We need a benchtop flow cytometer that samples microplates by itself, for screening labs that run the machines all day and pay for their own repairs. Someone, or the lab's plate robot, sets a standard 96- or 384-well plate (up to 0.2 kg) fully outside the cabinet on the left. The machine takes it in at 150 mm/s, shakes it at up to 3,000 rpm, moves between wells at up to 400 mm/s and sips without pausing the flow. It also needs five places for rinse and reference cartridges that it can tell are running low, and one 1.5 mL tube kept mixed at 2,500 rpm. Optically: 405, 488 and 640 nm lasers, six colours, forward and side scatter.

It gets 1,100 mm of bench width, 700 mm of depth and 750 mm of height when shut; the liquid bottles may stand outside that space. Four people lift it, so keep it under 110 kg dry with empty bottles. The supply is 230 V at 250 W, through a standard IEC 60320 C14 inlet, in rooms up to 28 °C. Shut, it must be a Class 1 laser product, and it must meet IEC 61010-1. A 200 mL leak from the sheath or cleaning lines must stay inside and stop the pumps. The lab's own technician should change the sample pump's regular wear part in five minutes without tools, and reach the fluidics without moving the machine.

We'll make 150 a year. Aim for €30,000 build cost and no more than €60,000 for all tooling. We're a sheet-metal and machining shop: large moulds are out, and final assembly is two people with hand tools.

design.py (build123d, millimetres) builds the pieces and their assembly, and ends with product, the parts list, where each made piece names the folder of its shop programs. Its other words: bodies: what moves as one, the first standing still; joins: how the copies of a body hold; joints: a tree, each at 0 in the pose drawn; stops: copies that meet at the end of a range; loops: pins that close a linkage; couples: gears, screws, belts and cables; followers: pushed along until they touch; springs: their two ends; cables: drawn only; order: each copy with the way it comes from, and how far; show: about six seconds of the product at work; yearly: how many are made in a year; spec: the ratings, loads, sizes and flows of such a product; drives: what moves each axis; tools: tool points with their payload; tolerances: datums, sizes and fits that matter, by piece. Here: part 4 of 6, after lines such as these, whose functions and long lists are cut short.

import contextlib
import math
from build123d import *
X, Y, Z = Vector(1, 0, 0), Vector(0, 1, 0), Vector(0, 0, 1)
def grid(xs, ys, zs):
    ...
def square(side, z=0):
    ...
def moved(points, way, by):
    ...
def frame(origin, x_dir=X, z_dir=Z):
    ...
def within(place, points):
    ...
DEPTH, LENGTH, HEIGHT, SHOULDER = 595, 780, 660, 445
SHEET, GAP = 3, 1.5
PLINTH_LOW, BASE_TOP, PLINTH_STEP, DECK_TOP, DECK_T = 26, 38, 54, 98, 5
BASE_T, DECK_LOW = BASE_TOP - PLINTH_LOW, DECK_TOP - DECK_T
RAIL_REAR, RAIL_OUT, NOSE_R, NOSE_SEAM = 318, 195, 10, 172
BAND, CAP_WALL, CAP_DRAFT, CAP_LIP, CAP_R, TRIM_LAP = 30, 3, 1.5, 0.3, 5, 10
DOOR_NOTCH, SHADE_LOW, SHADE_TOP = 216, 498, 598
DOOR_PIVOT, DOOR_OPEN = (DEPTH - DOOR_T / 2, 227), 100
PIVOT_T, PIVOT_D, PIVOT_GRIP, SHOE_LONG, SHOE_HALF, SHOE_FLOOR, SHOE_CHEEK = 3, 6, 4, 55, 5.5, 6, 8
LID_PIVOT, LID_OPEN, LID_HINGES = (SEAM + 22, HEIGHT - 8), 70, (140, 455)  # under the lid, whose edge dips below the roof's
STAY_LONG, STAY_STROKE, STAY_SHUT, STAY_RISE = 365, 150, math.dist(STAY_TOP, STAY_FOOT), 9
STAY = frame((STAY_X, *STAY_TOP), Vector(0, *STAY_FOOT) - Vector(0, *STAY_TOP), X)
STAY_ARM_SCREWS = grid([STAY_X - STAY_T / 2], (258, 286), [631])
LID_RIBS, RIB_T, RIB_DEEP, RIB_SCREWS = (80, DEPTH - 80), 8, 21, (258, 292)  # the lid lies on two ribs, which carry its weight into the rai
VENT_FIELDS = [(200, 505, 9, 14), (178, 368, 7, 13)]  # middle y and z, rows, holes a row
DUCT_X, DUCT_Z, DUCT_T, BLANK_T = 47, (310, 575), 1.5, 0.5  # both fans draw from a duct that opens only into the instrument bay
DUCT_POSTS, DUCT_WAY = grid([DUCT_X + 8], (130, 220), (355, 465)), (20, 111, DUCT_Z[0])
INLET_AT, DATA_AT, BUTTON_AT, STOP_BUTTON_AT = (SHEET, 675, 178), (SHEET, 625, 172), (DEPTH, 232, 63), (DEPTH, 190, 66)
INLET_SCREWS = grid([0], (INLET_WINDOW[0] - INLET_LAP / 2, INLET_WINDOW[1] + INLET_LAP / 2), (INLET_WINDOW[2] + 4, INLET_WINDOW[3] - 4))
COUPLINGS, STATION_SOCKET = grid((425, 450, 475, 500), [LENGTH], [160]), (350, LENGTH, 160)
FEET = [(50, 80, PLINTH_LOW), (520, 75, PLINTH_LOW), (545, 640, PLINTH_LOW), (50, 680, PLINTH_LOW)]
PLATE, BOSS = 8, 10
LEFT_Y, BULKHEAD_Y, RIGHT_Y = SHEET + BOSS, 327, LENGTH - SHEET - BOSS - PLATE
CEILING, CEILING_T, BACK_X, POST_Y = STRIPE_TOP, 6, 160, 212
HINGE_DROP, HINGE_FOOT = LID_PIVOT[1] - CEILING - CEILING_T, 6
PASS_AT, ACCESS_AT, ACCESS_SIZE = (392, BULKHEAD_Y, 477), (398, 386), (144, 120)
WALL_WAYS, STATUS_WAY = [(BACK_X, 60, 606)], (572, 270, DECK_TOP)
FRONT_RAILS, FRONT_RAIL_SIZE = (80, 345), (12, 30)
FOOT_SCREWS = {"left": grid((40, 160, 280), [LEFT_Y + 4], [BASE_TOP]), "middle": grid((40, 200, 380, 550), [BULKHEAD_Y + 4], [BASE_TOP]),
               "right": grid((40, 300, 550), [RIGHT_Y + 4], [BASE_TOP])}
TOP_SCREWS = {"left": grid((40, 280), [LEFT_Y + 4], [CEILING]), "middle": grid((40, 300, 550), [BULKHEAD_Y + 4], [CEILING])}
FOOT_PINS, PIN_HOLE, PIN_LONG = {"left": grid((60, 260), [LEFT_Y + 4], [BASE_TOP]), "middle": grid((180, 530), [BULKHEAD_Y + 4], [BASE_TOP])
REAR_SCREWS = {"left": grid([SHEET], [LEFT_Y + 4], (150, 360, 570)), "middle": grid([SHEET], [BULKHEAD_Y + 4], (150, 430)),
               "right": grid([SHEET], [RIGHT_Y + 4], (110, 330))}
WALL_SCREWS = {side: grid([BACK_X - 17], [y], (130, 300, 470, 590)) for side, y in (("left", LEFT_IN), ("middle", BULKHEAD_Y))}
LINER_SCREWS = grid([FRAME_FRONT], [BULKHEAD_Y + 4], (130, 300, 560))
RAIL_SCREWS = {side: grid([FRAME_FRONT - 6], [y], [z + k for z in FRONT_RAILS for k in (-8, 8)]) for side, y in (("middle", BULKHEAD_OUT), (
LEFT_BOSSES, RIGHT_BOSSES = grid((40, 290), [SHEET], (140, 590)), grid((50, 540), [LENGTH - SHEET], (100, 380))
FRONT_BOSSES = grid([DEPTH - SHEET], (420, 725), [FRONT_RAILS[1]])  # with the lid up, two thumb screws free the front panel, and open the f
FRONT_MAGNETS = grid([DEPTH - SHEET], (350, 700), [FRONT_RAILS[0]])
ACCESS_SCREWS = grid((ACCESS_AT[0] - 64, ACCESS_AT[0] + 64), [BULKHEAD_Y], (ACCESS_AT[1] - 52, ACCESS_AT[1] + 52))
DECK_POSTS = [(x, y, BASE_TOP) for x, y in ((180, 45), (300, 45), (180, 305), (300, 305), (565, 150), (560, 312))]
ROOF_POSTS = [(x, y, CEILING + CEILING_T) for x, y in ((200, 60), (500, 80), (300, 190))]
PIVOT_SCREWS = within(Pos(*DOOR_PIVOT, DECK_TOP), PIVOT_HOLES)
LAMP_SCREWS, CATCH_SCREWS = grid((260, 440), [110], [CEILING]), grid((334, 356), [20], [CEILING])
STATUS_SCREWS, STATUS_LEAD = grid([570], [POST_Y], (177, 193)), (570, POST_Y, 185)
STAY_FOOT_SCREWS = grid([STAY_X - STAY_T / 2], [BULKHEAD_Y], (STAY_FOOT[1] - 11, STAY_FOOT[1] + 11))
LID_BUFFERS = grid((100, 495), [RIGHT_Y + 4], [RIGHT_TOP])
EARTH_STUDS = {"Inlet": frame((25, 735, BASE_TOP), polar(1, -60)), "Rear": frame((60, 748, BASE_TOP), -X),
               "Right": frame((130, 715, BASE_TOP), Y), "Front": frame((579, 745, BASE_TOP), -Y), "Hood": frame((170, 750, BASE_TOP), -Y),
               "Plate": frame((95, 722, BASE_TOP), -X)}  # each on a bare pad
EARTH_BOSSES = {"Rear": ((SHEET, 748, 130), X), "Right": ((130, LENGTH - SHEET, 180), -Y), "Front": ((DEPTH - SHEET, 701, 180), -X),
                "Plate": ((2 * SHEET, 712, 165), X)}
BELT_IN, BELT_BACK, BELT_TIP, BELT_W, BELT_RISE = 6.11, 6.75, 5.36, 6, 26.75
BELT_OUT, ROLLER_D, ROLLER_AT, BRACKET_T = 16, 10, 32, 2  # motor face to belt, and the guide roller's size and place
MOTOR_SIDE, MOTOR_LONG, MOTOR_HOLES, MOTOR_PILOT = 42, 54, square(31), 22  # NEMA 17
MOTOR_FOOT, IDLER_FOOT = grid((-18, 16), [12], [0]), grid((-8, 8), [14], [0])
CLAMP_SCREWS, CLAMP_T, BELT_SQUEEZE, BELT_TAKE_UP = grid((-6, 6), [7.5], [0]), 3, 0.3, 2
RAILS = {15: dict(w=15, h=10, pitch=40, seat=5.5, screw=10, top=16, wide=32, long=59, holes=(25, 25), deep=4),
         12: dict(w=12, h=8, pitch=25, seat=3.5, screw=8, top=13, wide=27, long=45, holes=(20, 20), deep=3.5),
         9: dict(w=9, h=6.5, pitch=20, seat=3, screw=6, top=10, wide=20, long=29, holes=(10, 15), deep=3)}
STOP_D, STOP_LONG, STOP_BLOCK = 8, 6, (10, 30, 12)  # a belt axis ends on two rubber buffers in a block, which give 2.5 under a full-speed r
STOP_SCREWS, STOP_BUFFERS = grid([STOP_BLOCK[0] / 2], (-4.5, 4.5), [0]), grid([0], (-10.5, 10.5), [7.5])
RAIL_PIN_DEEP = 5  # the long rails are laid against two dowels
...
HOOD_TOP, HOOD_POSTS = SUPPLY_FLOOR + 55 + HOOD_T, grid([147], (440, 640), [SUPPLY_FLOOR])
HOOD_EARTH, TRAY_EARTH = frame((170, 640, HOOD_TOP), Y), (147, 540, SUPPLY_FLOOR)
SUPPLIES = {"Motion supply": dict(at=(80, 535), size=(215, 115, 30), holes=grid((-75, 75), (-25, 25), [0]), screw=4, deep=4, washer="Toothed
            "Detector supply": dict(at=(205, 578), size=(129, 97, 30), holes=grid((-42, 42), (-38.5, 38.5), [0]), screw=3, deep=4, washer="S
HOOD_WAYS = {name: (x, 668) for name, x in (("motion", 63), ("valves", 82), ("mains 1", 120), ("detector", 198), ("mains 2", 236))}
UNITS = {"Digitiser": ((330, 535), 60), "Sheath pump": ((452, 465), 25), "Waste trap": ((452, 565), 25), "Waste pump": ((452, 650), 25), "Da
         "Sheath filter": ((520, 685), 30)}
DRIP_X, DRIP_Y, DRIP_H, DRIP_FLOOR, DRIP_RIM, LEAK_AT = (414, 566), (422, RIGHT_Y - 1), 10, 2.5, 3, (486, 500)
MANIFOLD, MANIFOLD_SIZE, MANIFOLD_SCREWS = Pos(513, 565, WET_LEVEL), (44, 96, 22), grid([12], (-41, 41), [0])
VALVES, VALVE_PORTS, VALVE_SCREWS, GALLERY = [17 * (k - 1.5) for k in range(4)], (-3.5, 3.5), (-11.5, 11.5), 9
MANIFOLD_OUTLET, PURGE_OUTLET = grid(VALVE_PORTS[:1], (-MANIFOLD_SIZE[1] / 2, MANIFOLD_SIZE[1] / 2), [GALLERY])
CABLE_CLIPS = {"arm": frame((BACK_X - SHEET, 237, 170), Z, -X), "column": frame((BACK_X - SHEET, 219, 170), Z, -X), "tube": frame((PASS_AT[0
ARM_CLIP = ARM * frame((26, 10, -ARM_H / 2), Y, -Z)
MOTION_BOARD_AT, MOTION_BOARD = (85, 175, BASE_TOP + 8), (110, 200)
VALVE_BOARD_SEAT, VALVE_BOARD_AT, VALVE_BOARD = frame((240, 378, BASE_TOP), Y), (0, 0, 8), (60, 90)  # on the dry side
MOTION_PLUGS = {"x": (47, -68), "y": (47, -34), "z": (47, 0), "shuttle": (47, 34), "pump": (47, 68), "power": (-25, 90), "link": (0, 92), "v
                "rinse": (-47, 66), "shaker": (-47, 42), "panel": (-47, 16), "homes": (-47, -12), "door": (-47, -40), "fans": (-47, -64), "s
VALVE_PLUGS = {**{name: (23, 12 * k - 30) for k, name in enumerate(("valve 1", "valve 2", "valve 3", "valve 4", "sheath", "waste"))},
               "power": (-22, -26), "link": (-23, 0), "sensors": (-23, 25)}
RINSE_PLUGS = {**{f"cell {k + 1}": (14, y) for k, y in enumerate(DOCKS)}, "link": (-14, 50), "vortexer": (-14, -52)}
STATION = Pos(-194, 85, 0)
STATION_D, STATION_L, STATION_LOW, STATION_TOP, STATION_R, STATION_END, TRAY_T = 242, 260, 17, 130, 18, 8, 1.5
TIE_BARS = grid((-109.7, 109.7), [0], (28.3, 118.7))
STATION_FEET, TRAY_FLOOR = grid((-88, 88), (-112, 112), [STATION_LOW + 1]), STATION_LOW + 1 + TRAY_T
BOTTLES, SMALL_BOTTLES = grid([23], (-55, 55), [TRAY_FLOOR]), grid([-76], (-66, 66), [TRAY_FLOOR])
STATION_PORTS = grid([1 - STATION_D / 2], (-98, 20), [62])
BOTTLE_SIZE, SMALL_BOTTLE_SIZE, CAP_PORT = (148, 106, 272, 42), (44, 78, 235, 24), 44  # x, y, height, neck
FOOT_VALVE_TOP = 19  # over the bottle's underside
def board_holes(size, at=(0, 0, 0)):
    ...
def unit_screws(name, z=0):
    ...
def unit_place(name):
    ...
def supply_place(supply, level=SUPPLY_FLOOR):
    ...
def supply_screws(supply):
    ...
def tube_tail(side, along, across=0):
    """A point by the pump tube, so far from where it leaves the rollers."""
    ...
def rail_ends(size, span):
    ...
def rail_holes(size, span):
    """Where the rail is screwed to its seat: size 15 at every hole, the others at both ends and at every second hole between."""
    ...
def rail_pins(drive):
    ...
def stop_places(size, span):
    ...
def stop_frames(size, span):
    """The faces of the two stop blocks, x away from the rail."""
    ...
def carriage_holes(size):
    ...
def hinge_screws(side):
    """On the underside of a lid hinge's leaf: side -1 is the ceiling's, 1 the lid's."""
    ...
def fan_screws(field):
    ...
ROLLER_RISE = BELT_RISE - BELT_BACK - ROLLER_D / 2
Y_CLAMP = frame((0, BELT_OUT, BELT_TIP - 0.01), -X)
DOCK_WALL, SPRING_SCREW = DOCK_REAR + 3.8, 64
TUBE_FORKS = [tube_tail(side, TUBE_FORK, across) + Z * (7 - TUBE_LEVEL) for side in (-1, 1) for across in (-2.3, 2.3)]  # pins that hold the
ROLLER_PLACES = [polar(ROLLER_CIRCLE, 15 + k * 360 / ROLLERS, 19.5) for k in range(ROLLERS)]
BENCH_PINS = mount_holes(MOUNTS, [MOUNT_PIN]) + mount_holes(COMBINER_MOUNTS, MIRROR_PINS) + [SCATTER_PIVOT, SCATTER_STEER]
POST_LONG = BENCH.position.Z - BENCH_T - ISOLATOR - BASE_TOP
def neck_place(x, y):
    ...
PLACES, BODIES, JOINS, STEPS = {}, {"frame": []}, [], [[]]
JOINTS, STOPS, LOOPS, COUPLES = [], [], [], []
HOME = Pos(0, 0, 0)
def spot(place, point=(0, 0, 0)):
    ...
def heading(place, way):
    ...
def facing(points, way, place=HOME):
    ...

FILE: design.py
def shifted(points, place=HOME):
    return [place * Pos(Vector(p)) for p in points]


def register(piece, place, body):
    PLACES.setdefault(piece, []).append(place)
    name = f"{piece}-{len(PLACES[piece])}"
    BODIES.setdefault(body, []).append(name)
    return name


def put(piece, places=HOME, way=Z, body="frame", travel=60, **join):
    """Copies of a piece, each from a way in its own frame; press="Hub-1", glue= and so on join them to another copy."""
    places = places if isinstance(places, list) else [places]
    names, steps = [register(piece, place, body) for place in places], {}
    for name, place in zip(names, places):
        steps.setdefault(tuple(heading(place, way)), []).append(name)
        JOINS.extend([name, other, kind] for kind, other in join.items())
    STEPS[-1] += [{"put": batch, "from": list(side), "travel": travel} for side, batch in steps.items()]
    return names if len(names) > 1 else names[0]


def put_unit(parts, place, way=Z, travel=60):
    """The parts of one bought unit, as {piece: body}, in one step."""
    names = [register(piece, place, body) for piece, body in parts.items()]
    STEPS[-1].append({"put": names, "from": heading(place, way), "travel": travel})
    return names


def instead(**how):
    """The last step is no single straight move."""
    STEPS[-1][-1] = {"put": STEPS[-1][-1]["put"], **how}


def screws(head, size, length, points, way, place=HOME, body="frame", travel=0):
    """Screws that bear on the points and run along way."""
    return put(f"{head} screw {'' if head == 'Tapping' else 'M'}{size}x{length}", facing(points, -way, place), Z, body, travel or length + 4)


@contextlib.contextmanager
def aside(name, way, travel):
    STEPS.append([])
    yield
    steps = STEPS.pop()
    STEPS[-1] += [{"group": name, "steps": steps}, {"put": ["@" + name], "from": list(way), "travel": travel}]


def joint(name, kind, on, moves, place, way=Z, **more):
    JOINTS.append({"name": name, "type": kind, "on": on, "moves": moves, "at": spot(place), "axis": heading(place, way), **more})


def end_stop(name, at, *between):
    STOPS.append({"joint": name, "at": at, "between": list(between)})


def panel_fitting(piece, points, way, size, wall, place=HOME):
    put(piece, facing(points, way, place))
    put(f"Panel nut M{size}", facing(moved(points, way, -wall), -way, place), travel=30)

def grommets(panel, wall, points, way, place=HOME, body="frame"):
    put(f"Grommet {wall:g}", facing(points, way, place), body=body, travel=20, snap=panel)


def earth_terminal(place, length):
    """The washer's teeth bite the bare metal under the lug."""
    put("Toothed washer", place)
    put("Earth terminal", place * Pos(0, 0, 0.5))
    screws("Cap", 4, length, [(0, 0, 1.3)], -Z, place)


def panel_earth(side):
    at, way = EARTH_BOSSES[side]
    return frame(Vector(at) + way * BOSS, -Z, way)


def chain_end(body):
    put("Chain end", CHAIN_ENDS[body], body=body)
    screws("Cap", 3, 12, moved(CHAIN_SCREWS, Z, 8), -Z, CHAIN_ENDS[body], body)


def mount_board(piece, size, at, standoff, place=HOME):
    holes = board_holes(size, at)
    put(f"Standoff M3x{standoff}", shifted(moved(holes, Z, -standoff), place), travel=12)
    put(piece, place * Pos(at))
    screws("Cap", 3, 6 if standoff > 5 else 5, moved(holes, Z, 1.6), -Z, place)


def lay_rail(piece, place, size, span, body, way=Z):
    put(piece, place, way, body, 240 if way != Z else 60)
    screws("Cap", 3, RAILS[size]["screw"], moved(rail_holes(size, span), Z, RAILS[size]["seat"]), -Z, place, body)


def stop_block(name, place, size, span, end, body, carriage, way=Z, travel=40):
    seat = place * stop_frames(size, span)[end]
    with aside(f"{name} stop {end + 1}", heading(seat, way), travel):
        put("Stop block", seat, body=body)
        buffers = put("End buffer", facing(STOP_BUFFERS, -X, seat), body=body, travel=10)
    screws("Countersunk", 3, 20 if size == 15 else 16, moved(STOP_SCREWS, Z, STOP_BLOCK[2]), -Z, seat, body)
    end_stop(name, span[end], carriage, buffers[0])


def home_switch(place, body, way=Z, travel=60):
    put("Home switch", place, way, body, travel)
    screws("Cap", 3, 12, [(0, 0, 8)], -Z, place, body)


def stepper_with_pulley(name, wheel, body):
    """The motor stands behind the belt's plane; its pulley is set on the shaft's flat first."""
    with aside(f"{name} motor", heading(wheel, -Z), 40):
        case, shaft = put_unit({"Stepper": body, "Stepper shaft": f"{name} pulley"}, wheel * Pos(0, 0, -BELT_OUT))
        pulley = put("Pulley", wheel, body=f"{name} pulley")
        screws("Set", 3, 5, [(7, 0, -8)], -X, wheel, f"{name} pulley")
    MOTORS[name] = [case, shaft]
    return pulley


def belt_couples(name, wheels, names, body, belt):
    """The belt runs over pulley and idler; the guide roller bears on the run that is clamped."""
    for role, wheel in wheels.items():
        joint(f"{name} {role}", "hinge", body, f"{name} {role}", wheel)
    COUPLES.extend([{"follows": f"{name} roller", "drive": name, "between": [names["roller"], names["clamp"]], "belt": belt},
                    {"follows": f"{name} pulley", "drive": f"{name} roller", "between": [names["pulley"], names["roller"]], "belt": belt, "crossed": True},
                    {"follows": f"{name} idler", "drive": f"{name} pulley", "between": [names["idler"], names["pulley"]], "belt": belt}])


def belt_axis(name, place, drive, rail, seat):
    """Rail, carriage, stops, switch and wheels of an axis on a flat seat; gives the wheels' places and names."""
    size, span = drive["size"], drive["span"]
    put("Dowel 3x8", shifted(moved(rail_pins(drive), Z, -RAIL_PIN_DEEP), place), press=seat, travel=20)
    lay_rail(rail, place, size, span, "frame")
    carriage = put(f"Carriage {size}", place, body=name)
    clear = rail_ends(size, span)[1] + RAILS[size]["long"] / 2 + 1
    instead(path=[[v * clear for v in heading(place, X)], [v * 70 for v in heading(place, Z)]])
    for end in (0, 1):
        stop_block(name, place, size, span, end, "frame", carriage)
    home_switch(place * Pos(drive["home"]), "frame")
    foot = {role: place * Pos(drive[role], drive["belt"]) for role in ("motor", "idler")}
    wheels = {"pulley": foot["motor"] * frame((0, 0, BELT_RISE), X, Y), "roller": foot["motor"] * frame((-ROLLER_AT, 0, ROLLER_RISE), X, Y),
              "idler": foot["idler"] * frame((0, 0, BELT_RISE), X, Y)}
    names = {}
    with aside(f"{name} drive", heading(place, Z), 80):
        bracket = put("Motor bracket", foot["motor"])
        put("Clinch nut", facing([(0, 0, -BELT_OUT)], -Z, wheels["roller"]), press=bracket, travel=10)
        names["pulley"] = stepper_with_pulley(name, wheels["pulley"], "frame")
        screws("Cap", 3, 6, moved(MOTOR_HOLES, Z, BRACKET_T - BELT_OUT), -Z, wheels["pulley"])
        names["roller"] = put_unit({"Roller stud": "frame", "Guide roller": f"{name} roller"}, wheels["roller"])[1]
    screws("Cap", 4, 10, moved(MOTOR_FOOT, Z, BRACKET_T), -Z, foot["motor"])
    with aside(f"{name} return", heading(place, Z), 80):
        bracket = put("Idler bracket", foot["idler"])
        put("Clinch nut", facing([(0, 0, -BELT_OUT)], -Z, wheels["idler"]), press=bracket, travel=10)
        names["idler"] = put_unit({"Idler stud": "frame", "Idler pulley": f"{name} idler"}, wheels["idler"])[1]
    screws("Cap", 4, 10, moved(IDLER_FOOT, Z, BRACKET_T), -Z, foot["idler"])
    return wheels, names


def lay_belt(piece, wheel, body):
    belt = put(piece, wheel, body=body)
    instead(in_place="wound")  # an endless belt, laid over its wheels
    return belt


def bearing(size, place, outer_body, inner_body, way=Z):
    return put_unit({f"Bearing {size} outer ring": outer_body, f"Bearing {size} inner ring": inner_body}, place, way, 30)


def fit_panel(side, points, way):
    """A panel with its welded bosses; one near the mains has a further boss for its earth lead, whose face is masked."""
    panel = put(f"{side} panel")
    put("Weld boss", facing(points + ([EARTH_BOSSES[side][0]] if side in EARTH_BOSSES else []), way), weld=panel, travel=20)
    if side in EARTH_BOSSES:
        earth_terminal(panel_earth(side), 8)


MOTORS = {}


def fit_plinth():
    base = put("Base plate")
    for skirt in ("Front skirt", "Rear skirt", "Rail nose"):
        put(skirt, travel=80, weld=base)
    JOINS.extend([["Front skirt-1", "Rear skirt-1", "weld"], ["Rail nose-1", "Rear skirt-1", "weld"], ["Rail nose-1", "Front skirt-1", "weld"]])
    put("Levelling foot", shifted(FEET), -Z)
    panel_fitting("Power button", [BUTTON_AT], X, 16, SHEET)
    panel_fitting("Stop button", [STOP_BUTTON_AT], X, 16, SHEET)
    for stud in EARTH_STUDS.values():
        earth_terminal(stud, 10)
    chain_end("frame")
    mount_board("Motion board", MOTION_BOARD, MOTION_BOARD_AT, 8)


def fit_shuttle():
    wheels, names = belt_axis("shuttle", SHUTTLE, SHUTTLE_DRIVE, "Shuttle rail", "Base plate-1")
    with aside("yoke", Z, 60):
        put("Yoke", SHAKER, body="shuttle")
        chain_end("shuttle")
    screws("Cap", 3, 8, moved(carriage_holes(15), Z, YOKE_WALL), -Z, SHUTTLE, "shuttle")
    belt = lay_belt("Shuttle belt", wheels["pulley"], "frame")
    names["clamp"] = put("Belt clamp", SHUTTLE * SHUTTLE_CLAMP, body="shuttle")
    instead(path=[[0, 0, 3], [0, 60, 0], [-30, 0, 0], [0, 0, 60]])
    screws("Cap", 3, 6, moved(CLAMP_SCREWS, Z, CLAMP_T), -Z, SHUTTLE * SHUTTLE_CLAMP, "shuttle")
    joint("shuttle", "slide", "frame", "shuttle", SHUTTLE, X, range=list(SHUTTLE_DRIVE["span"]))
    belt_couples("shuttle", wheels, names, "frame", belt)
    put("Standoff M3x45", shifted(STRIP_POSTS))
    put("Cover strip")
    instead(path=[[-3, 0, 0], [0, 130, 0], [0, 0, 60]])
    screws("Countersunk", 3, 10, moved(STRIP_POSTS, Z, STRIP_Z + SHEET - BASE_TOP), -Z)


def fit_shaker_drives(housing):
    for k, (x, y) in enumerate(IDLERS):
        body, place = f"idler eccentric {k + 1}", SHAKER * Pos(x, y)
        with aside(body, Z, 30):
            crank = put("Idler eccentric", place, body=body)
            for z in (CRANK_LOW + 5, CRANK_LOW):
                outer, inner = bearing(688, place * Pos(0, 0, z), "shuttle", body, -Z)
                JOINS.extend([[inner, crank, "press"], [outer, housing, "press"]])
    MOTORS["shaker"] = put_unit({"Shaker motor": "shuttle", "Shaker motor shaft": "shaker"}, SHAKER * Pos(0, 0, SHAKER_ROOF), -Z)
    MOTORS["jaw cam"] = put_unit({"Jaw servo": "shuttle", "Jaw servo shaft": "jaw cam"}, SHAKER * CAM * Rot(0, 0, 180), -Z)
    screws("Countersunk", 3, 10, moved(SHAKER_MOTOR_SCREWS + within(CAM, SERVO_SCREWS), Z, SHAKER_WELL - SHAKER_ROOF), -Z, SHAKER, "shuttle")
    with aside("crank", Z, 30):
        crank = put("Eccentric", TABLE, body="shaker")
        put("Counterweight", TABLE, -Z, "shaker", press=crank)
        screws("Set", 3, 5, [(6.5, 0, CRANK_SCREW)], -X, TABLE, "shaker")
    with aside("jaw cam", Z, 30):
        place = SHAKER * CAM * Pos(-CAM_THROW, 0, -SHAKER_ROOF)
        put("Jaw cam", place, body="jaw cam")
        screws("Set", 3, 8, [(CAM_THROW - 9.5, 0, CAM_SCREW)], X, place, "jaw cam")


def fit_shaker():
    with aside("shaker floor", Z, 30):
        floor = put("Shaker floor", SHAKER, body="shuttle")
        put("Small grommet", facing([SHAKER_LEAD], -Z, SHAKER), body="shuttle", travel=20, snap=floor)
    screws("Cap", 4, 8, moved(YOKE_SCREWS, Z, SHAKER_FLOOR), -Z, SHAKER, "shuttle")
    with aside("shaker body", Z, 70):
        housing = put("Shaker housing", SHAKER, body="shuttle")
        fit_shaker_drives(housing)
        put("Shaker lamp", facing([SHAKER_LAMP], X, SHAKER), body="shuttle", glue=housing)
    screws("Cap", 3, 35, moved(SHAKER_SCREWS, Z, SHAKER_TOP - 5.5), -Z, SHAKER, "shuttle")
    pins = {f"idler eccentric {k + 1}": TABLE * Pos(x, y, CRANK_TOP) for k, (x, y) in enumerate(IDLERS)}
    for body, pin in pins.items():
        put("Crank spacer", pin, body=body)
    with aside("shaker table", Z, 40):
        table = put("Shaker table", TABLE, body="table")
        JOINS.append([bearing(688, TABLE * Pos(0, 0, BEARING_LOW), "table", "shaker", -Z)[0], table, "press"])
        for body, pin in pins.items():  # the rubber takes up the errors of four cranks' places and throws
            sleeve = put("Bearing sleeve", pin * Pos(0, 0, BEARING_LOW - CRANK_TOP), -Z, "table", press=table)
            JOINS.append([bearing(624, pin * Pos(0, 0, BEARING_LOW - CRANK_TOP), "table", body, -Z)[0], sleeve, "press"])
        put("Dowel 3x8", TABLE * LEVER * Pos(0, 0, -5.1), body="table", press=table)
        lever = put("Release lever", TABLE * LEVER, body="lever")
        put("Jaw spring", TABLE * JAW_SPRING, X, "table")
        for place, body in ((TABLE * JAW, "jaw"), (TABLE * FAR_JAW, "table")):
            with aside(f"{body} pins", Z, 30):
                jaw = put("Gripper jaw", place, body=body)
                put("Gripper pin", shifted(JAW_PINS, place), body=body, press=jaw)
        post = put("Jaw post", facing([(JAW_POST, 0, 0)], -Z, TABLE * JAW), body="jaw", travel=20)
        screws("Cap", 3, 8, [(JAW_POST, 0, -FAR_JAW_SEAT)], Z, TABLE * FAR_JAW, "table")
    for body, pin in pins.items():
        put("Idler pin", pin, body=body)
    put("Table top", TABLE * Pos(0, 0, TABLE_TOP), body="table", glue=table)  # a self-adhesive mat: peeled off, it bares the three screws that hold the table
    joint("shaker", "hinge", "shuttle", "shaker", SHAKER * Pos(0, 0, SHAKER_ROOF))
    joint("table", "hinge", "shaker", "table", TABLE * Pos(0, 0, BEARING_LOW + 2.5))
    for (x, y), body in zip(IDLERS, pins):
        joint(body, "hinge", "shuttle", body, SHAKER * Pos(x, y, CRANK_LOW + 5))
        LOOPS.append({"between": ["table", body], "at": spot(TABLE, (x, y, BEARING_LOW + 2.5)), "axis": [0, 0, 1]})
    joint("jaw cam", "hinge", "shuttle", "jaw cam", SHAKER * CAM, range=[0, 180])
    joint("lever", "hinge", "table", "lever", TABLE * LEVER * Pos(0, 0, JAW_T / 2), range=[0, LEVER_SWING], holds_by="hand")
    joint("jaw", "slide", "table", "jaw", TABLE * JAW, X, range=[0, JAW_TRAVEL])
    end_stop("lever", 0, lever, table)
    end_stop("lever", LEVER_SWING, lever, table)
    end_stop("jaw", 0, post, table)


def fit_vortexer():
    tower = RINSE * VORTEX
    put("Standoff M3x20", shifted(VORTEX_POSTS, tower))
    with aside("vortexer drive", Z, 50):
        put("Vortex plate", tower * Pos(0, 0, VORTEX_PLATE))
        MOTORS["vortexer"] = put_unit({"Vortex motor": "frame", "Vortex motor shaft": "vortexer"}, tower * Pos(0, 0, VORTEX_PLATE) * Rot(0, 0, 180), -Z)
        screws("Cap", 1.6, 4, moved(VORTEX_MOTOR_SCREWS, Z, VORTEX_PLATE + 2), -Z, tower)
        put("Vortex eccentric", tower, body="vortexer")
        screws("Set", 2, 4, [(-5, 0, 29.3)], X, tower, "vortexer")
    put("Standoff M3x35", shifted(square(23, VORTEX_PLATE + 2), tower))
    centre = tower * Pos(0, 0, VORTEX_BALL)
    with aside("tube holder", VORTEX_AXIS, 50):
        platform = put("Vortex platform", centre)
        race, ball = put_unit({"Ball seat": "frame", "Ball": "tube carrier"}, centre)
        PLACES["Ball"][0] = centre * Rot(0, -VORTEX_TILT, 0)
        put("Tube carrier", PLACES["Ball"][0], body="tube carrier", press=ball)
    JOINS.append([race, platform, "press"])
    screws("Cap", 3, 16, square(23, 4.5), -Z, centre)
    joint("vortexer", "hinge", "frame", "vortexer", tower * Pos(0, 0, VORTEX_PLATE))
    joint("tube carrier", "ball", "frame", "tube carrier", centre, range=[-7, 7])
    LOOPS.append({"between": ["tube carrier", "vortexer"], "at": spot(tower, (VORTEX_THROW, 0, VORTEX_TIP)), "axis": list(VORTEX_AXIS)})


def fit_deck():
    put("Standoff M4x55", shifted(DECK_POSTS))
    with aside("deck", Z, 120):
        grommets(put("Deck"), DECK_T, [STATUS_WAY], Z)
        put("Lower pivot pin", Pos(*DOOR_PIVOT, DECK_TOP))
        screws("Countersunk", 4, 8, moved(PIVOT_SCREWS, Z, PIVOT_T), -Z)
    screws("Countersunk", 4, 12, moved(DECK_POSTS, Z, DECK_TOP - BASE_TOP), -Z)


def fit_rinse_station():
    bays = [RINSE * Pos(0, y) for y in DOCKS]
    with aside("rinse station", Z, 40):
        grommets(put("Rinse base", RINSE), SHEET, [RINSE_LEAD], -Z, RINSE)
        mount_board("Rinse board", RINSE_BOARD, RINSE_BOARD_AT, 5, RINSE)
        put("Cell pad", bays)
        put("Load cell", bays)
        screws("Cap", 3, 12, [(x, y, 0) for x, _, _ in CELL_FOOT for y in DOCKS], Z, RINSE)
        screws("Set", 3, 6, moved(CELL_STOPS, Z, CELL_LOW - CELL_PLAY - 6), Z, RINSE)
        screws("Cap", 3, 12, moved(CELL_KEEPERS, Z, -CELL_PLAY), Z, RINSE)  # both are set with a feeler gauge, in thread locker
        for k, bay in enumerate(bays):
            with aside(f"dock {k + 1}", Z, 60):
                dock = put("Dock", bay)
                put("Dock floor", bay, -Z, glue=dock)
                put("Insert", facing([(DOCK_WALL, 0, SPRING_SCREW)], X, bay), press=dock, travel=10)  # melted in
        screws("Countersunk", 3, 10, [(x, y, z + 5) for x, _, z in CELL_TOP for y in DOCKS], -Z, RINSE)
        put("Dock spring", bays, X)
        screws("Cap", 2, 3, grid([DOCK_WALL + 0.3], DOCKS, [SPRING_SCREW]), -X, RINSE)
        fit_vortexer()
        put("Rinse housing", RINSE, travel=90)
        screws("Tapping", 2.9, 9.5, RINSE_SCREWS, Z, RINSE)
    screws("Button", 4, 8, moved(RINSE_FOOT, Z, SHEET), -Z, RINSE)


def fit_column():
    """The Z axis; the column itself rides on the Y slider."""
    column = put("Z column", COLUMN, body="y")
    rail = COLUMN * Z_FRAME
    lay_rail("Z rail", rail, 9, Z_RANGE, "y", -X)
    home_switch(COLUMN * frame(Z_HOME, Z, -X), "y", -X, 140)
    level = COLUMN * Pos(0, 0, Z_LEVEL)
    with aside("z slide", -Z, 130):
        carriage = put("Carriage 9", rail, body="z")
        put("Z block", level, -X, "z")
        screws("Cap", 3, 20, moved(carriage_holes(9), Z, 17), -Z, rail, "z")
        nut = put("Z nut", level * Pos(*COLUMN_AXIS, 14), body="z")
    for at, place in zip(Z_RANGE, stop_places(9, Z_RANGE)):
        end_stop("z", at, carriage, put("Rail stop 9", rail * Pos(place), body="y"))
    motor = COLUMN * frame((*COLUMN_AXIS, Z_MOTOR_LEVEL), X, -Z)
    with aside("z drive", Z, 400):
        put("Z motor plate", COLUMN, body="y")
        MOTORS["z"] = put_unit({"Z stepper": "y", "Z lead screw": "z screw"}, motor, -Z, 200)
        screws("Cap", 2.5, 12, square(23, Z_PLATE_T), -Z, motor, "y")
    screws("Countersunk", 3, 8, moved(Z_PLATE_SCREWS, Y, -3), Y, COLUMN, "y")
    grommets(column, 5, [COLUMN_WAY], Y, COLUMN, "y")
    put("Cable clip", TUBE_GUIDE, body="y", glue=put("Column cap", COLUMN * Pos(0, 0, COLUMN_H), body="y"), travel=20)
    screws("Cap", 3, 8, moved(COLUMN_PORTS, Z, COLUMN_H + 2), -Z, COLUMN, "y")
    foot = put("Column foot", COLUMN, -Z, "y")
    screws("Countersunk", 3, 10, moved(COLUMN_PORTS, Z, -COLUMN_FOOT), Z, COLUMN, "y")
    put("Probe guide", Pos(*PROBE_AT, COLUMN.position.Z), body="y", press=foot)
    put("Lead plug", facing([LEVEL_PLUG], -Y, COLUMN), body="y", press=column)
    put("Blanking cap", facing([VALVE_SOCKET], -Y, COLUMN), body="y", press=column)
    screws("Set", 3, 5, [COLUMN_BLANK], Y, COLUMN, "y")
    put("Lead clip", facing([LEAD_CLIP], X, COLUMN), body="y", glue=column)
    put("Z mount", COLUMN, Y, "y")
    screws("Countersunk", 3, 8, moved(COLUMN_SCREWS, Y, SHEET), -Y, COLUMN, "y")
    put("Lead bush", facing(moved([COLUMN_LEADS], Y, SHEET), Y, COLUMN), body="y", press=column, travel=20)
    joint("z", "slide", "y", "z", rail, X, range=list(Z_RANGE))
    joint("z screw", "hinge", "y", "z screw", motor, -Z)
    COUPLES.append({"follows": "z screw", "drive": "z", "ratio": -360 / Z_LEAD, "between": [MOTORS["z"][1], nut], "unit": True})


def fit_head():
    with aside("head block", -X, 60):
        head = put("Head block", HEAD, body="z")
        put("Dowel 3x10", facing([(KEY_FLOOR + 0.15, *KEY_AT[1:])], X, HEAD), body="z", press=head, travel=20)
    screws("Cap", 3, 12, moved(HEAD_SCREWS, X, -5), X, HEAD, "z")
    holder = put("Probe holder", HEAD, body="probe")
    put("Probe spring", HEAD * Pos(0, 0, COLLAR_TOP), body="z")
    cap = put("Head cap", HEAD * Pos(0, 0, HEAD_H), body="z")
    screws("Cap", 3, 8, moved(HEAD_CAP_SCREWS, Z, 2), -Z, HEAD, "z")
    put("Contact sensor", facing([SENSOR_AT], Y, HEAD), body="z", glue=head, travel=20)
    put("Head cover", HEAD, body="z", travel=80)
    screws("Countersunk", 3, 10, moved([COVER_SCREW], X, -5), X, HEAD, "z")
    nut = put("Probe nut", HEAD * Pos(0, 0, 48), body="probe")
    put("Probe", HEAD, body="probe", travel=170, crimp=nut)  # the nut draws its ferrule onto the probe
    joint("probe", "slide", "z", "probe", HEAD, range=[0, YIELD])
    end_stop("probe", 0, holder, head)
    end_stop("probe", YIELD, holder, cap)


def fit_arm():
    """The Y axis: a hollow beam, with the motor at its root and the idler on a slide at its end."""
    beam = put("Y beam", ARM, body="x")
    for at, way in zip(ARM_WAYS, (Z, -Z)):
        grommets(beam, ARM_WALL, [at], way, ARM, "x")
    put("Flex adapter", ARM * Pos(FLEX_FIXED), X, "x", ARM_LONG - FLEX_FIXED[0] + 20, glue=beam)
    put("Cable clip", ARM_CLIP, body="x", glue=beam, travel=20)
    rail, slider = ARM * Y_FRAME, ARM * Pos(ARM_SLIDER, 0, 0)
    lay_rail("Y rail", rail, 12, Y_RANGE, "x")
    put("Flat home switch", ARM * Pos(*Y_HOME[:2], BOSS_LOW), body="x")
    instead(path=[[0, 0, -8], [0, -60, 0]])
    screws("Countersunk", 3, 14, [Y_HOME], -Z, ARM, "x")
    stop_block("y", rail, 12, Y_RANGE, 0, "x", "Carriage 12-1", X, 190)
    wheels = {"pulley": ARM * frame((ARM_MOTOR, BELT_OUT, 0), -X, Y), "idler": ARM * frame((ARM_IDLER, BELT_OUT, 0), -X, Y),
              "roller": ARM * frame((ARM_MOTOR + ROLLER_AT, BELT_OUT, BELT_BACK + ROLLER_D / 2), -X, -Y)}
    names = {}
    put("Standoff M4x8", wheels["roller"] * Pos(0, 0, BELT_OUT + ARM_BACK - ARM_W), body="x")
    instead(path=[[0, -8, 0], [-90, 0, 0]])
    names["roller"] = put_unit({"Roller stud": "x", "Guide roller": "y roller"}, wheels["roller"])[1]
    instead(path=[[0, -5, 0], [-90, 0, 0]])
    with aside("y slide", X, 150):
        carriage = put("Carriage 12", rail, body="y")
        put("Flex adapter", slider * Pos(FLEX_MOVING), -Z, "y", glue=put("Y slider", slider, -Y, "y"))
        screws("Countersunk", 3, 8, moved(carriage_holes(12), Z, SLIDER_BACK), -Z, rail, "y")
    stop_block("y", rail, 12, Y_RANGE, 1, "x", carriage, X)
    put("X plate", X_FRAME, -Z, "x")
    screws("Cap", 4, 20, moved(ARM_PORTS, X, -X_PLATE_T), X, ARM, "x")
    return wheels, names


def fit_sampler():
    with aside("sampler", Y, 340):
        x_wheels, x_names = belt_axis("x", X_FRAME, X_DRIVE, "X rail", put("X beam"))
        with aside("arm", X, 70):
            y_wheels, y_names = fit_arm()
        screws("Cap", 3, 8, moved(carriage_holes(15), Z, 4), -Z, X_FRAME, "x")
        x_belt = lay_belt("X belt", x_wheels["pulley"], "frame")
        x_names["clamp"] = put("Belt clamp", X_FRAME * X_CLAMP, body="x")
        instead(path=[[4, 0, 0], [0, -50, 0], [0, 0, -12], [60, 0, 0]])
        screws("Cap", 3, 6, moved(CLAMP_SCREWS, Z, CLAMP_T), -Z, X_FRAME * X_CLAMP, "x")
        y_names["pulley"] = stepper_with_pulley("y", y_wheels["pulley"], "x")
        screws("Cap", 3, 6, moved(MOTOR_HOLES, Z, ARM_WALL - BELT_OUT), -Z, y_wheels["pulley"], "x")
        with aside("y return", X, 40):  # pushed 10 past its place, it lets the belt, which comes in through the slot, over both wheels
            put("Y idler slide", ARM, body="x")
            y_names["idler"] = put_unit({"Idler stud": "x", "Idler pulley": "y idler"}, y_wheels["idler"])[1]
        y_belt = lay_belt("Y belt", y_wheels["pulley"], "x")
        put("Y end cap", ARM, X, "x")
        screws("Countersunk", 4, 16, moved(CAP_SCREWS, X, ARM_CAP), -X, ARM, "x")
        screws("Button", 3, 12, moved([DRAW_SCREW], X, -2), -X, ARM, "x")
        clamp = ARM * Pos(ARM_SLIDER, 0, 0) * Y_CLAMP
        y_names["clamp"] = put("Belt clamp", clamp, body="y")
        instead(path=[[0, 0, 2], [0, -50, 0]])
        screws("Cap", 3, 8, moved(CLAMP_SCREWS, Z, CLAMP_T), -Z, clamp, "y", ARM_H / 2)
        with aside("column", -Y, 80):
            fit_column()
            fit_head()
        screws("Cap", 3, 10, moved(EAR_SCREWS, Y, -SHEET), Y, ARM * Pos(ARM_SLIDER, 0, 0), "y")
    joint("x", "slide", "frame", "x", X_FRAME, -X, range=list(X_RANGE))
    joint("y", "slide", "x", "y", ARM * Y_FRAME, X, range=list(Y_RANGE))
    for stop in STOPS:  # the X rail is laid toward the left, against its axis
        stop["at"] *= -1 if stop["joint"] == "x" else 1
    belt_couples("x", x_wheels, x_names, "frame", x_belt)
    belt_couples("y", y_wheels, y_names, "x", y_belt)


def stand_frame(side):
    screws("Cap", 4, 20, moved(FOOT_SCREWS[side], Z, -BASE_T), Z)


def fit_chamber():
    put("Left frame", travel=100)
    stand_frame("left")
    with aside("back wall", Y, 60):
        wall = put("Back wall")
        for side, way in (("left", Y), ("middle", -Y)):
            put("Clinch nut", facing(moved(WALL_SCREWS[side], way, SHEET), way), press=wall, travel=10)
        grommets(wall, SHEET, WALL_WAYS, X)
        put("Cable clip", [CABLE_CLIPS["arm"], CABLE_CLIPS["column"]], glue=wall, travel=20)
    screws("Cap", 4, 14, moved(WALL_SCREWS["left"], Y, -PLATE), Y)
    fit_sampler()
    screws("Cap", 4, 20, moved(X_BAR_SCREWS["left"], Y, -PLATE), Y)
    with aside("bulkhead", Y, 60):
        put("Bulkhead")
        put("Pass bush", facing([PASS_AT], -Y))
        put("Access plate", Pos(ACCESS_AT[0], BULKHEAD_Y, ACCESS_AT[1]), -Y)
        screws("Button", 3, 8, moved(ACCESS_SCREWS, Y, -1.5), Y)
        put("Front rail", [Pos(0, 0, z) for z in FRONT_RAILS], Y)
        screws("Cap", 4, 16, moved(RAIL_SCREWS["middle"], Y, -PLATE), Y)
    stand_frame("middle")
    screws("Cap", 4, 14, moved(WALL_SCREWS["middle"], Y, PLATE), -Y)
    screws("Cap", 4, 20, moved(X_BAR_SCREWS["middle"], Y, PLATE), -Y)
    for side, out, plate in (("left", -Y, "Left frame-1"), ("middle", Y, "Bulkhead-1")):
        put("Dowel 4x20", facing(moved(FOOT_PINS[side], Z, PIN_LONG - BASE_T), -Z) + facing(moved(X_BAR_PINS[side], out, PLATE - PIN_LONG), out), press=plate, travel=25)
    with aside("liner", Z, 540):
        put("Front liner")
        housing = put("Status housing", way=-Y)
        screws("Tapping", 2.9, 9.5, moved(STATUS_SCREWS, Y, SHEET), -Y)
        put("Status lamp", frame((580, POST_Y - 8.75, 185), Y, X), glue=housing)
    screws("Button", 4, 10, moved(LINER_SCREWS, X, SHEET), -X)
    with aside("left panel", -Y, 40):
        fit_panel("Left", LEFT_BOSSES, Y)
    screws("Cap", 4, 16, moved(LEFT_BOSSES, Y, BOSS + PLATE), -Y)


def fit_supplies():
    with aside("power module", Z, 120):
        put("Supply tray")
        for name, supply in SUPPLIES.items():
            put_unit({name: "frame", f"{name} cover": "frame"}, supply_place(supply))  # the cover swings up, with no joint of its own
            put(supply["washer"], facing(supply_screws(supply), -Z), travel=10)  # it earths the case, and keeps the screw short of its limit
            screws("Cap", supply["screw"], SUPPLY_FLOOR - BASE_TOP + supply["deep"], moved(supply_screws(supply), Z, -0.5), Z)
    put("Toothed washer", Pos(TRAY_EARTH))  # this screw only bonds the tray to the base plate
    screws("Cap", 4, 14, moved([TRAY_EARTH], Z, 0.5), -Z)
    put("Standoff M4x55", shifted(HOOD_POSTS))
    with aside("hood", Z, 80):
        grommets(put("Supply hood"), HOOD_T, [(x, y, HOOD_TOP) for x, y in HOOD_WAYS.values()], Z)
        earth_terminal(HOOD_EARTH, 10)
        put("Lock nut M4", facing([(0, 0, -HOOD_T)], -Z, HOOD_EARTH), travel=12)
    tops = [(x, y, HOOD_TOP) for x, y, _ in HOOD_POSTS]
    put("Toothed washer", shifted(tops))
    screws("Cap", 4, 8, moved(tops, Z, 0.5), -Z)


def fit_units():
    w, l, h = MANIFOLD_SIZE
    mount_board("Valve board", VALVE_BOARD, VALVE_BOARD_AT, 8, VALVE_BOARD_SEAT)
    tray = put("Drip tray")
    put("Leak sensor", Pos(*LEAK_AT, BASE_TOP + DRIP_FLOOR), glue=tray)
    with aside("valve block", Z, 120):
        put("Manifold", MANIFOLD)
        put("Valve seal", shifted(grid(VALVE_PORTS, VALVES, [h - SEAL_ROOM / 2]), MANIFOLD))
        put("Valve", shifted(grid([0], VALVES, [h]), MANIFOLD))
        screws("Cap", 3, 10, grid(VALVE_SCREWS, VALVES, [h + 4]), -Z, MANIFOLD)
        put("Long port barb", facing(grid([w / 2], VALVES, [GALLERY]), X, MANIFOLD) + facing([MANIFOLD_OUTLET], -Y, MANIFOLD) + facing([PURGE_OUTLET], Y, MANIFOLD), travel=20)
    screws("Cap", 4, 40, moved(MANIFOLD_SCREWS, Z, h), -Z, MANIFOLD)
    for name in UNITS:
        put(name, unit_place(name), travel=120)
        screws("Cap", 4, 10 if name == "Digitiser" else 20, unit_screws(name, 3), -Z, unit_place(name))


def fit_optic(optic, mount):
    with aside(f"optic {MOUNTS.index(mount) + 1}", Z, 50):
        if optic == "Objective":  # its adjusters centre the core's image on the mirrors, on the running bench; they have no joints of their own
            _, holder = put_unit({"Objective mount": "frame", "Objective carrier": "frame"}, BENCH * mount)
        else:
            holder = put("Optic mount", BENCH * mount)
        put(optic, BENCH * mount * frame((0, 0, BEAM), X, Y), glue=holder, travel=20)
    screws("Cap", 4, 14, moved([MOUNT_SCREW], Z, MOUNT_FOOT), -Z, BENCH * mount)


def fit_flow_cell():
    reach = (CELL_LONG + SEAL_ROOM) / 2
    base = put("Cell base", BENCH)
    put("Sample needle", BENCH, glue=base, travel=20)
    put("Cell seal", BENCH * Pos(0, 0, BEAM - reach))
    put("Flow cell", BENCH * Pos(0, 0, BEAM))
    fit_optic("Objective", OBJECTIVE_MOUNT)
    put("Cell spacer", shifted(moved(CELL_POSTS, Z, CELL_BASE), BENCH))
    put("Cell seal", BENCH * Pos(0, 0, BEAM + reach))
    put("Cell cap", BENCH)
    screws("Cap", 3, 50, moved(CELL_POSTS, Z, CELL_CAP[1]), -Z, BENCH)
    put("Port barb", facing([SHEATH_PORT], -Y, BENCH) + facing([(0, 0, CELL_CAP[1])], Z, BENCH), travel=30)
    put("Sample nut", facing([(0, 0, -CELL_SPIGOT)], -Z, BENCH), travel=30)  # its grip stands free under the bench

def fit_forward_scatter():
    with aside("forward scatter", Z, 50):
        body = put("Scatter block", BENCH)
        put("Blocker bar", BENCH * frame((BLOCKER_X, 0, BEAM), Z, -X), glue=body, travel=20)
        put("Band-pass filter", facing([(SCATTER_FILTER_X, 0, BEAM)], X, BENCH), glue=body, travel=20)
        put("Forward scatter diode", facing([(SCATTER_FILTER_X + FILTER_T, 0, BEAM)], X, BENCH), glue=body, travel=20)
        for side in (-1, 1):
            screws("Set", 3, 8, [(SCATTER_STEER[0], 10 * side, 3)], Y * -side, BENCH)
    screws("Cap", 4, 14, moved([SCATTER_SCREW], Z, MOUNT_FOOT), -Z, BENCH)


def fit_bench():
    feet = [(p.X, p.Y, BASE_TOP) for p in within(BENCH, BENCH_POSTS)]
    put("Bench post", shifted(feet))
    screws("Cap", 6, 25, moved(feet, Z, -BASE_T), Z)
    put("Isolator", shifted(moved(feet, Z, POST_LONG)))
    with aside("optical bench", Z, 120):
        plate = put("Bench plate", BENCH)
        lasers = [BENCH * Pos(x, LASER_Y) for x in LASERS]
        put("Laser sink", lasers)
        for colour, place in zip(("Violet", "Blue", "Red"), lasers):
            put(f"{colour} laser", place)
        put("Dowel 4x12", shifted(moved(BENCH_PINS, Z, -7), BENCH), press=plate)
        for optic, mounts in (("Spreading lens", SPREADER_MOUNTS), ("Lens", LENS_MOUNTS), ("Focusing lens", [FOCUS_MOUNT])):
            for mount in mounts:
                fit_optic(optic, mount)
        for k, mount in enumerate(COMBINER_MOUNTS):
            with aside(f"combiner {k + 1}", Z, 60):  # the mount's plate tips and tilts by 3 degrees, with no joints of its own
                _, holder = put_unit({"Mirror mount": "frame", "Mirror plate": "frame"}, BENCH * mount)
                put("Combiner", BENCH * mount * frame((0, 0, BEAM), X, Y), -Z, glue=holder, travel=20)
            screws("Cap", 4, 14, moved([MIRROR_SCREW], Z, MOUNT_FOOT), -Z, BENCH * mount)
        fit_forward_scatter()
        fit_flow_cell()
        put("Detector block", BENCH)
        screws("Cap", 4, 30, moved(BLOCK_SCREWS + [(x, LASER_Y + y, 0) for x in LASERS for _, y, _ in LASER_SCREWS], Z, -BENCH_T), Z, BENCH)
        for k, slot in enumerate(DICHROIC_SLOTS):
            with aside(f"dichroic {k + 1}", Z, 40):
                holder = put("Filter holder", BENCH * slot)
                put("Dichroic", BENCH * slot * frame((0, 0, BEAM), X, Y), glue=holder, travel=20)
        put("Band-pass filter", facing(moved(PORT_MOUTHS, Y, -PORT_SEAL_DEEP - FILTER_T), Y, BENCH), travel=20)
        put("Port seal", facing(moved(PORT_MOUTHS, Y, -PORT_SEAL_DEEP), Y, BENCH), glue="Detector block-1", travel=20)
        with aside("block lid", Z, 30):
            lid = put("Block lid", BENCH * Pos(0, 0, BLOCK_H))
            put("Lid pad", BENCH * Pos(0, 0, BLOCK_H), -Z, glue=lid)
        screws("Cap", 3, 8, moved(BLOCK_LID_SCREWS, Z, 2), -Z, BENCH)
        put("Side scatter diode", BENCH * Pos(PORTS[0], BLOCK_Y[1]), Y, travel=15)
        put("Photomultiplier", [BENCH * Pos(x, BLOCK_Y[1]) for x in PORTS[1:]], Y, travel=15)
        screws("Cap", 3, 25, [(x, BLOCK_Y[1] + y, -BENCH_T) for x in PORTS for _, y, _ in DETECTOR_SCREWS], Z, BENCH)
        put("Shroud switch", BENCH * SHROUD_SWITCH)
        screws("Cap", 3, 10, moved(SWITCH_SCREWS, Z, 4), -Z, BENCH * SHROUD_SWITCH)
        put("Light plug", shifted(moved(BENCH_WAYS, Z, -BENCH_T), BENCH), -Z, glue=plate)
        put("Standoff M4x75", shifted(SHROUD_POSTS, BENCH))
        put("Shroud seal", BENCH * Pos(0, 0, -GROOVE_DEEP), glue=plate, travel=100)
        with aside("shroud wall", Z, 100):
            half = put("Shroud wall", BENCH * SHROUD_MIDDLE)
            put("Shroud wall", BENCH * SHROUD_MIDDLE * Rot(0, 0, 180), X, weld=half)
    screws("Cap", 6, 20, moved(BENCH_POSTS, Z, -BENCH_SINK[1]), -Z, BENCH)
    with aside("shroud", Z, 20):
        cover = put("Shroud", BENCH)
        put("Shroud seal", BENCH * Pos(0, 0, SHROUD_H - PAD_T), -Z, glue=cover)
    screws("Button", 4, 10, moved(SHROUD_POSTS, Z, SHROUD_H + 2), -Z, BENCH)


def fit_pump():
    with aside("pump pan", Y, 40):
        put("Leak sensor", Pos(*PAN_LEAK_AT, PAN_LOW + DRIP_FLOOR), glue=put("Pump pan"))
    screws("Cap", 3, 10, moved(PAN_SCREWS, Y, PAN_BACK), -Y)
    with aside("sample pump", Y, 60):
        housing = put("Pump housing", PUMP)
        put("Pump bracket", PUMP, -Z)
        screws("Cap", 3, 10, PUMP_SCREWS, Z, PUMP)
        MOTORS["pump"] = put_unit({"Stepper": "frame", "Stepper shaft": "pump"}, PUMP * Pos(0, 0, BRACKET_T), -Z)
        screws("Cap", 3, 12, moved(MOTOR_HOLES, Z, 10.5), -Z, PUMP)
        with aside("rotor", X, 40):
            put("Dowel 3x8", PUMP * Pos(ROTOR_PIN) * Pos(0, 0, -5.2), body="pump", press=put("Pump rotor", PUMP, body="pump"), travel=20)
        screws("Set", 3, 6, [(8, 0, 22)], -X, PUMP, "pump")
        put("Pump roller", shifted(ROLLER_PLACES, PUMP), body="pump")  # each turns freely in rotor and cap, with no joint of its own
        put("Rotor cap", PUMP * Pos(0, 0, 28), body="pump")
        screws("Cap", 3, 8, moved(ROTOR_SCREWS, Z, 3), -Z, PUMP, "pump")
        put("Dowel 3x20", shifted(TUBE_FORKS, PUMP), press=housing)
        tube = put("Pump tube", PUMP)
        instead(in_place="threaded")
        for side in (-1, 1):
            along = tube_tail(side, 1) - tube_tail(side, 0)
            put("Tube stop", facing([tube_tail(side, TUBE_FORK + 1.5)], along, PUMP), glue=tube, travel=10)
            put("Tube union", facing([tube_tail(side, TUBE_TAIL)], along, PUMP), press=tube, travel=6)
        put("Tube clamp", PUMP, Y, clamp=tube)
        put("Clamp pivot", PUMP * Pos(TUBE_CLAMP_PIVOT))
        put("Clamp spring", PUMP * CLAMP_SPRING)
        put("Clamp screw", facing([CLAMP_LUG], Y, PUMP))
    screws("Cap", 4, 10, moved(PUMP_FOOT, X, BRACKET_T), -X, PUMP)
    joint("pump", "hinge", "frame", "pump", PUMP * Pos(0, 0, 10))


def fit_right_frame():
    put("Stay bracket", way=Y)
    screws("Countersunk", 4, 16, STAY_FOOT_SCREWS, Y)
    put("Right frame", travel=400)
    stand_frame("right")
    put("Lid buffer", shifted(LID_BUFFERS))
    screws("Cap", 4, 16, moved(RAIL_SCREWS["right"], Y, PLATE), -Y)


def fit_door():
    pivots = {"Lower": Pos(*DOOR_PIVOT, DECK_TOP), "Upper": Pos(*DOOR_PIVOT, CEILING)}
    with aside("door", Z, 540):
        door = put("Door", body="door")
        shoes = [put(f"{end} pivot shoe", place, way, "door", glue=door) for (end, place), way in zip(pivots.items(), (-Z, Z))]
        put("Door lip", way=-Y, body="door", glue=door)
        put("Notch lip", way=-Y, body="door", glue=door)
        put("Glare shade", way=Y - X, body="door", glue=door)
        striker = put("Door striker", way=Y, body="door", glue=door)
    instead(path=[[0, 0, 5], [60, -60, 0]])
    with aside("ceiling", Z, 60):
        put("Cable clip", CABLE_CLIPS["tube"], glue=put("Ceiling"), travel=20)
        put("Upper pivot pin", pivots["Upper"], -Z)
        screws("Countersunk", 4, 8, moved(PIVOT_SCREWS, Z, CEILING - PIVOT_T - DECK_TOP), Z)
        catch, _ = (put(piece, Pos(sum(map(Vector, holes), Vector()) / 2), -Z) for piece, holes in (("Door catch", CATCH_SCREWS), ("Chamber lamp", LAMP_SCREWS)))
        screws("Cap", 3, 12, moved(CATCH_SCREWS + LAMP_SCREWS, Z, CEILING_T), -Z)
    screws("Cap", 4, 16, moved(sum(TOP_SCREWS.values(), []), Z, CEILING_T), -Z)
    joint("door", "hinge", "frame", "door", pivots["Lower"] * Pos(0, 0, 5), range=[0, DOOR_OPEN], holds_by=[catch, striker])
    end_stop("door", 0, striker, catch)
    end_stop("door", DOOR_OPEN, shoes[0], "Lower pivot pin-1")


def fit_panels():
    with aside("right panel", Y, 60):
        fit_panel("Right", RIGHT_BOSSES, -Y)
        put("Fluid coupling", facing(COUPLINGS, -Y), -Z)
        put("Panel nut M12", facing(moved(COUPLINGS, Y, -SHEET), -Y), travel=40)
        panel_fitting("Station socket", [STATION_SOCKET], Y, 16, SHEET)
    screws("Cap", 4, 16, moved(RIGHT_BOSSES, Y, -BOSS - PLATE), Y)
    with aside("front panel", X, 60):
        fit_panel("Front", FRONT_BOSSES, -X)
        put("Panel magnet", facing(FRONT_MAGNETS, -X), glue="Front panel-1")  # they hold on the lower steel rail
    put("Thumb screw", facing(moved(FRONT_BOSSES, X, -BOSS - FRONT_RAIL_SIZE[0]), -X), travel=25)
    put("Standoff M4x8", facing(DUCT_POSTS, -X))
    with aside("air duct", -X, 60):
        grommets(put("Air duct"), DUCT_T, [DUCT_WAY], -Z)
    screws("Button", 4, 6, moved(DUCT_POSTS, X, -8 - DUCT_T), X)
    with aside("rear panel", -X, 60):
        fit_panel("Rear", [], X)
        put("Vent blank", way=X, glue="Rear panel-1")
        put("Fan", [frame((SHEET + BLANK_T, y, z), Y, X) for y, z, _, _ in VENT_FIELDS])
        corners = [p for field in VENT_FIELDS for p in fan_screws(field)]
        screws("Button", 4, 35, corners, X)
        put("Lock nut M4", facing(moved(corners, X, SHEET + BLANK_T + 25), X), travel=12)
        with aside("inlet plate", X, 40):
            put("Weld boss", facing(EARTH_BOSSES["Plate"][:1], X), weld=put("Inlet plate"), travel=20)
            earth_terminal(panel_earth("Plate"), 8)
        screws("Button", 3, 6, INLET_SCREWS, X)
        inlet = frame(INLET_AT, -Y, -X)
        put("Mains inlet", inlet)
        screws("Button", 3, 6, grid((-20, 20), [0], [3]), -Z, inlet)
        panel_fitting("Data port", [DATA_AT], -X, 22, SHEET)
    screws("Button", 4, 10, moved(sum(REAR_SCREWS.values(), []), X, -SHEET), X)


def fit_roof():
    hinges = [Pos(x, *LID_PIVOT) for x in LID_HINGES]
    with aside("lid frame", Z, 60):
        rail = put("Lid rail", body="lid")
        for place in hinges:
            fixed, leaf = put_unit({"Hinge fixed leaf": "frame", "Hinge lid leaf": "lid"}, place, -Z)
            screws("Cap", 4, 8, hinge_screws(1), Z, place, "lid")
        put("Stay arm", way=-Z, body="lid")
        screws("Cap", 4, 25, STAY_ARM_SCREWS, Z, body="lid")
        ribs = put("Lid rib", [Pos(x, 0, 0) for x in LID_RIBS], -Z, "lid")
        screws("Cap", 4, 20, grid(LID_RIBS, RIB_SCREWS, [HEIGHT - CAP_WALL - RIB_DEEP]), Z, body="lid")
    for place in hinges:
        screws("Countersunk", 4, 12, moved(hinge_screws(-1), Z, HINGE_FOOT), -Z, place)
    put_unit({"Stay stud": "lid", "Stay tube": "stay tube", "Stay rod": "stay rod"}, STAY, travel=30)
    STEPS[-1][-1]["put"].append(register("Stay stud", STAY * Pos(STAY_SHUT, 0, 0), "frame"))
    with aside("lid", Z, 300):  # laid on its rail and ribs with even seams; lid and fascia are held by elastic tape, drawn without its thickness
        lid = put("Lid", body="lid", glue=rail)
        JOINS.extend([lid, rib, "glue"] for rib in ribs)
        trim = put("Lid trim", way=-Z, body="lid", travel=300, glue=lid)
        put("Lid fascia", way=X, body="lid", glue=trim)
    with aside("roof", Z, 60):
        roof = put("Roof")
        put("Roof trim", way=-Z, glue=roof)
        put("Roof post", shifted(ROOF_POSTS), -Z, glue=roof)
    for x, y, z in ROOF_POSTS:  # brought in through the shaker's notch
        screws("Cap", 4, 16, [(x, y, CEILING)], Z)
        instead(path=[[0, 0, DOOR_NOTCH - 25 - CEILING], [SHUTTLE_X - x, 0, 0], [0, -RAIL_OUT - y, 0]])
    joint("lid", "hinge", "frame", "lid", hinges[1], X, range=[0, LID_OPEN], holds_by=[fixed, leaf])  # both hinges and the gas spring hold it
    joint("stay rod", "hinge", "frame", "stay rod", STAY * Pos(STAY_SHUT, 0, STAY_RISE))  # both ends are ball sockets
    joint("stay tube", "slide", "stay rod", "stay tube", STAY * Pos(0, 0, STAY_RISE), -X, range=[round(STAY_LONG - v - STAY_SHUT, 1) for v in (STAY_STROKE, 0)])
    LOOPS.append({"between": ["stay tube", "lid"], "at": spot(STAY, (0, 0, STAY_RISE)), "axis": list(X)})
    end_stop("lid", 0, lid, "Lid buffer-1")
    end_stop("lid", LID_OPEN, rail, "Ceiling-1")


def fit_station():
    half = STATION_L / 2 - STATION_END
    with aside("bottle station", -X, 100):
        tray = put("Station tray", STATION)
        put("Station foot", shifted(STATION_FEET, STATION), -Z)
        put("Nut M4", shifted(moved(STATION_FEET, Z, TRAY_T), STATION), travel=12)
        panel_fitting("Station socket", STATION_PORTS, -X, 16, TRAY_T, STATION)
        put("Tie bar", facing(TIE_BARS, Y, STATION), travel=260)
        for turn in (0, 180):
            end = STATION * Rot(0, 0, turn) * Pos(0, -half)
            put("Station end", end, -Y)
            screws("Countersunk", 4, 16, moved(TIE_BARS, Y, -STATION_END), Y, end)
        for piece, spots, (x, y, high, _) in (("Bottle", BOTTLES, BOTTLE_SIZE), ("Service bottle", SMALL_BOTTLES, SMALL_BOTTLE_SIZE)):
            put(piece, shifted(spots, STATION), travel=130, rests=tray)
            for k, place in enumerate(shifted(spots, STATION * Pos(neck_place(x, y), 0, high))):
                with aside(f"{piece.lower()} cap {k + 1}", Z, 300):
                    cap = put(f"{piece} cap", place)
                    if (piece, k) != ("Bottle", 1):  # the waste bottle is filled from the top
                        tube = put(f"{piece} dip tube", place, -Z, press=cap)
                        put("Foot valve", place * Pos(0, 0, FOOT_VALVE_TOP - high), -Z, press=tube, travel=20)


for fit in (fit_plinth, fit_shuttle, fit_shaker, fit_deck, fit_rinse_station, fit_chamber, fit_supplies, fit_units, fit_bench, fit_pump,
            fit_right_frame, fit_door, fit_panels, fit_roof, fit_station):
    fit()


# ---------------------------------------------------------------- cables and tubes
# Mains, 115 or 230 V, 4 A: fused and switched inlet to both supplies, whose terminals lie under the screwed hood. The earth core has its own
#   stud on the base plate, the hood, the inlet's plate and the three panels near the mains have their own bonding leads, and the tray a bonding screw.
# 24 V, 8 A, from the motion supply:
#   motion board (power cable): five stepper drivers, 2 A peak each, and five encoder inputs, by the x, y, z, shuttle and pump cables;
#     behind a 2 A fuse, supply, speed, park and index of the shaker's own driver and its lamp, with 5 V and the pulse for the jaw's servo, by the shaker cable;
#     behind a 1 A fuse, home switches by the home leads, but Z's and the probe's contact sensor by the z cable; power button and status
#     lamp by the panel leads; fans; chamber lamp. Each of the door switch's two contacts alone stops the five steppers, and the first the shaker
#     too; the enclosed 0.6 W vortexer is stopped by the controller.
#   valve board (power cable): five MOSFETs, 1 A each, for four valves and the waste pump; supply, speed and tachometer of the sheath pump's own
#     driver, whose speed holds the damper's pressure; inputs for pressure, bottle levels and the two leak sensors, either of which pulls
#     the one leak input low and stops all three pumps.
#   rinse board (rinse cable, 0.5 A): five load cell converters, and the vortexer's MOSFET on a 12 V regulator.
# 12 V, 8.5 A, from the detector supply: digitiser, which feeds and reads eight detectors, and feeds three lasers while the shroud switch
#   closes their interlock loop.
# Data: rear port to the digitiser; digitiser to the motion board; motion board to the valve and rinse boards.
# Stop button: each of its two contacts holds a 10 A relay on the motion board; the two relays, in series, feed the five stepper drivers and the shaker cable.

CABLES = []
SHEATHED, GREY, CLEAR_TUBE = "black rubber", "#6d7076 plastic", "#dfe5e6 plastic"
RED, YELLOW, EARTH = "#b3261e plastic", "#c9a227 plastic", "#7fae2c plastic"
PIN_PITCH, COLUMN_CORES = 2.5, 11  # JST XH; four cores for the Z motor, four for its encoder, then 24 V, home and contact


def cable(d, finish, *corners):
    """Straight runs with bends of three diameters; a corner is (x, y, z) on the frame, or (x, y, z, body)."""
    points, bodies = [Vector(c[:3]) for c in corners], [c[3] if len(c) > 3 else "frame" for c in corners]
    ways = [(b - a).normalized() for a, b in zip(points, points[1:])]
    through = [(bodies[0], points[0], ways[0])]
    for body, point, before, after in zip(bodies[1:], points[1:], ways, ways[1:]):
        reach = 3.2 * d * math.tan(math.radians(before.get_angle(after)) / 2)
        through += [(body, point - before * reach, before), (body, point + after * reach, after)] if reach > 0.1 else [(body, point, after)]
    through.append((bodies[-1], points[-1], ways[-1]))
    CABLES.append({"d": d, "finish": finish, "through": [[body, [round(v, 2) for v in point], [round(v, 3) for v in way]] for body, point, way in through]})


def cores(count, finish, *corners, pins=(), row=Y):
    """Single cores side by side; where they come down on a plug, they fan out along its row to their pins, which count from its middle."""
    (x0, y0, z0), (x1, y1, z1) = (c[:3] for c in corners[-2:])
    plugged = (x0, y0) == (x1, y1) and z0 > z1
    for k in range(count):
        n = k - (count - 1) / 2
        run = [(*(v + 0.75 * n for v in c[:3]), *c[3:]) for c in corners]
        if plugged:
            pin = Vector(x1, y1) + row * PIN_PITCH * (pins[k] if pins else n)
            run[-2:] = [(pin.X, pin.Y, z, *corners[-1][3:]) for z in (z0 + 0.75 * n, z1)]
        cable(1, finish, *run)


def to_plug(at, plugs, name, level, pins=0):
    """The last two corners of a cable that comes down on a board's plug, so many pins from its middle."""
    x, y = at[0] + plugs[name][0], at[1] + plugs[name][1] + PIN_PITCH * pins
    return (x, y, level), (x, y, at[2] + 1.6)


def motion(name, level, pins=0):
    return to_plug(MOTION_BOARD_AT, MOTION_PLUGS, name, level, pins)


def valves(name, level):
    x, y, z = spot(VALVE_BOARD_SEAT * Pos(VALVE_BOARD_AT), (*VALVE_PLUGS[name], 1.6))
    return (x, y, level), (x, y, z)


def rinse(name, level):
    return to_plug(spot(RINSE, RINSE_BOARD_AT), RINSE_PLUGS, name, level)


def supply_way(name, level):
    """The last corners of a cable that comes down through the hood, and into a supply's terminals."""
    x, y = HOOD_WAYS[name]
    return (x, y, level), (x, y, SUPPLY_FLOOR + 19.7), (x, y - 30.5, SUPPLY_FLOOR + 19.7)


def to_terminal(place):
    """The last two corners of a lead that is crimped into an earth terminal."""
    return spot(place, (34, 0, 2.8)), spot(place, (18, 0, 2.8))
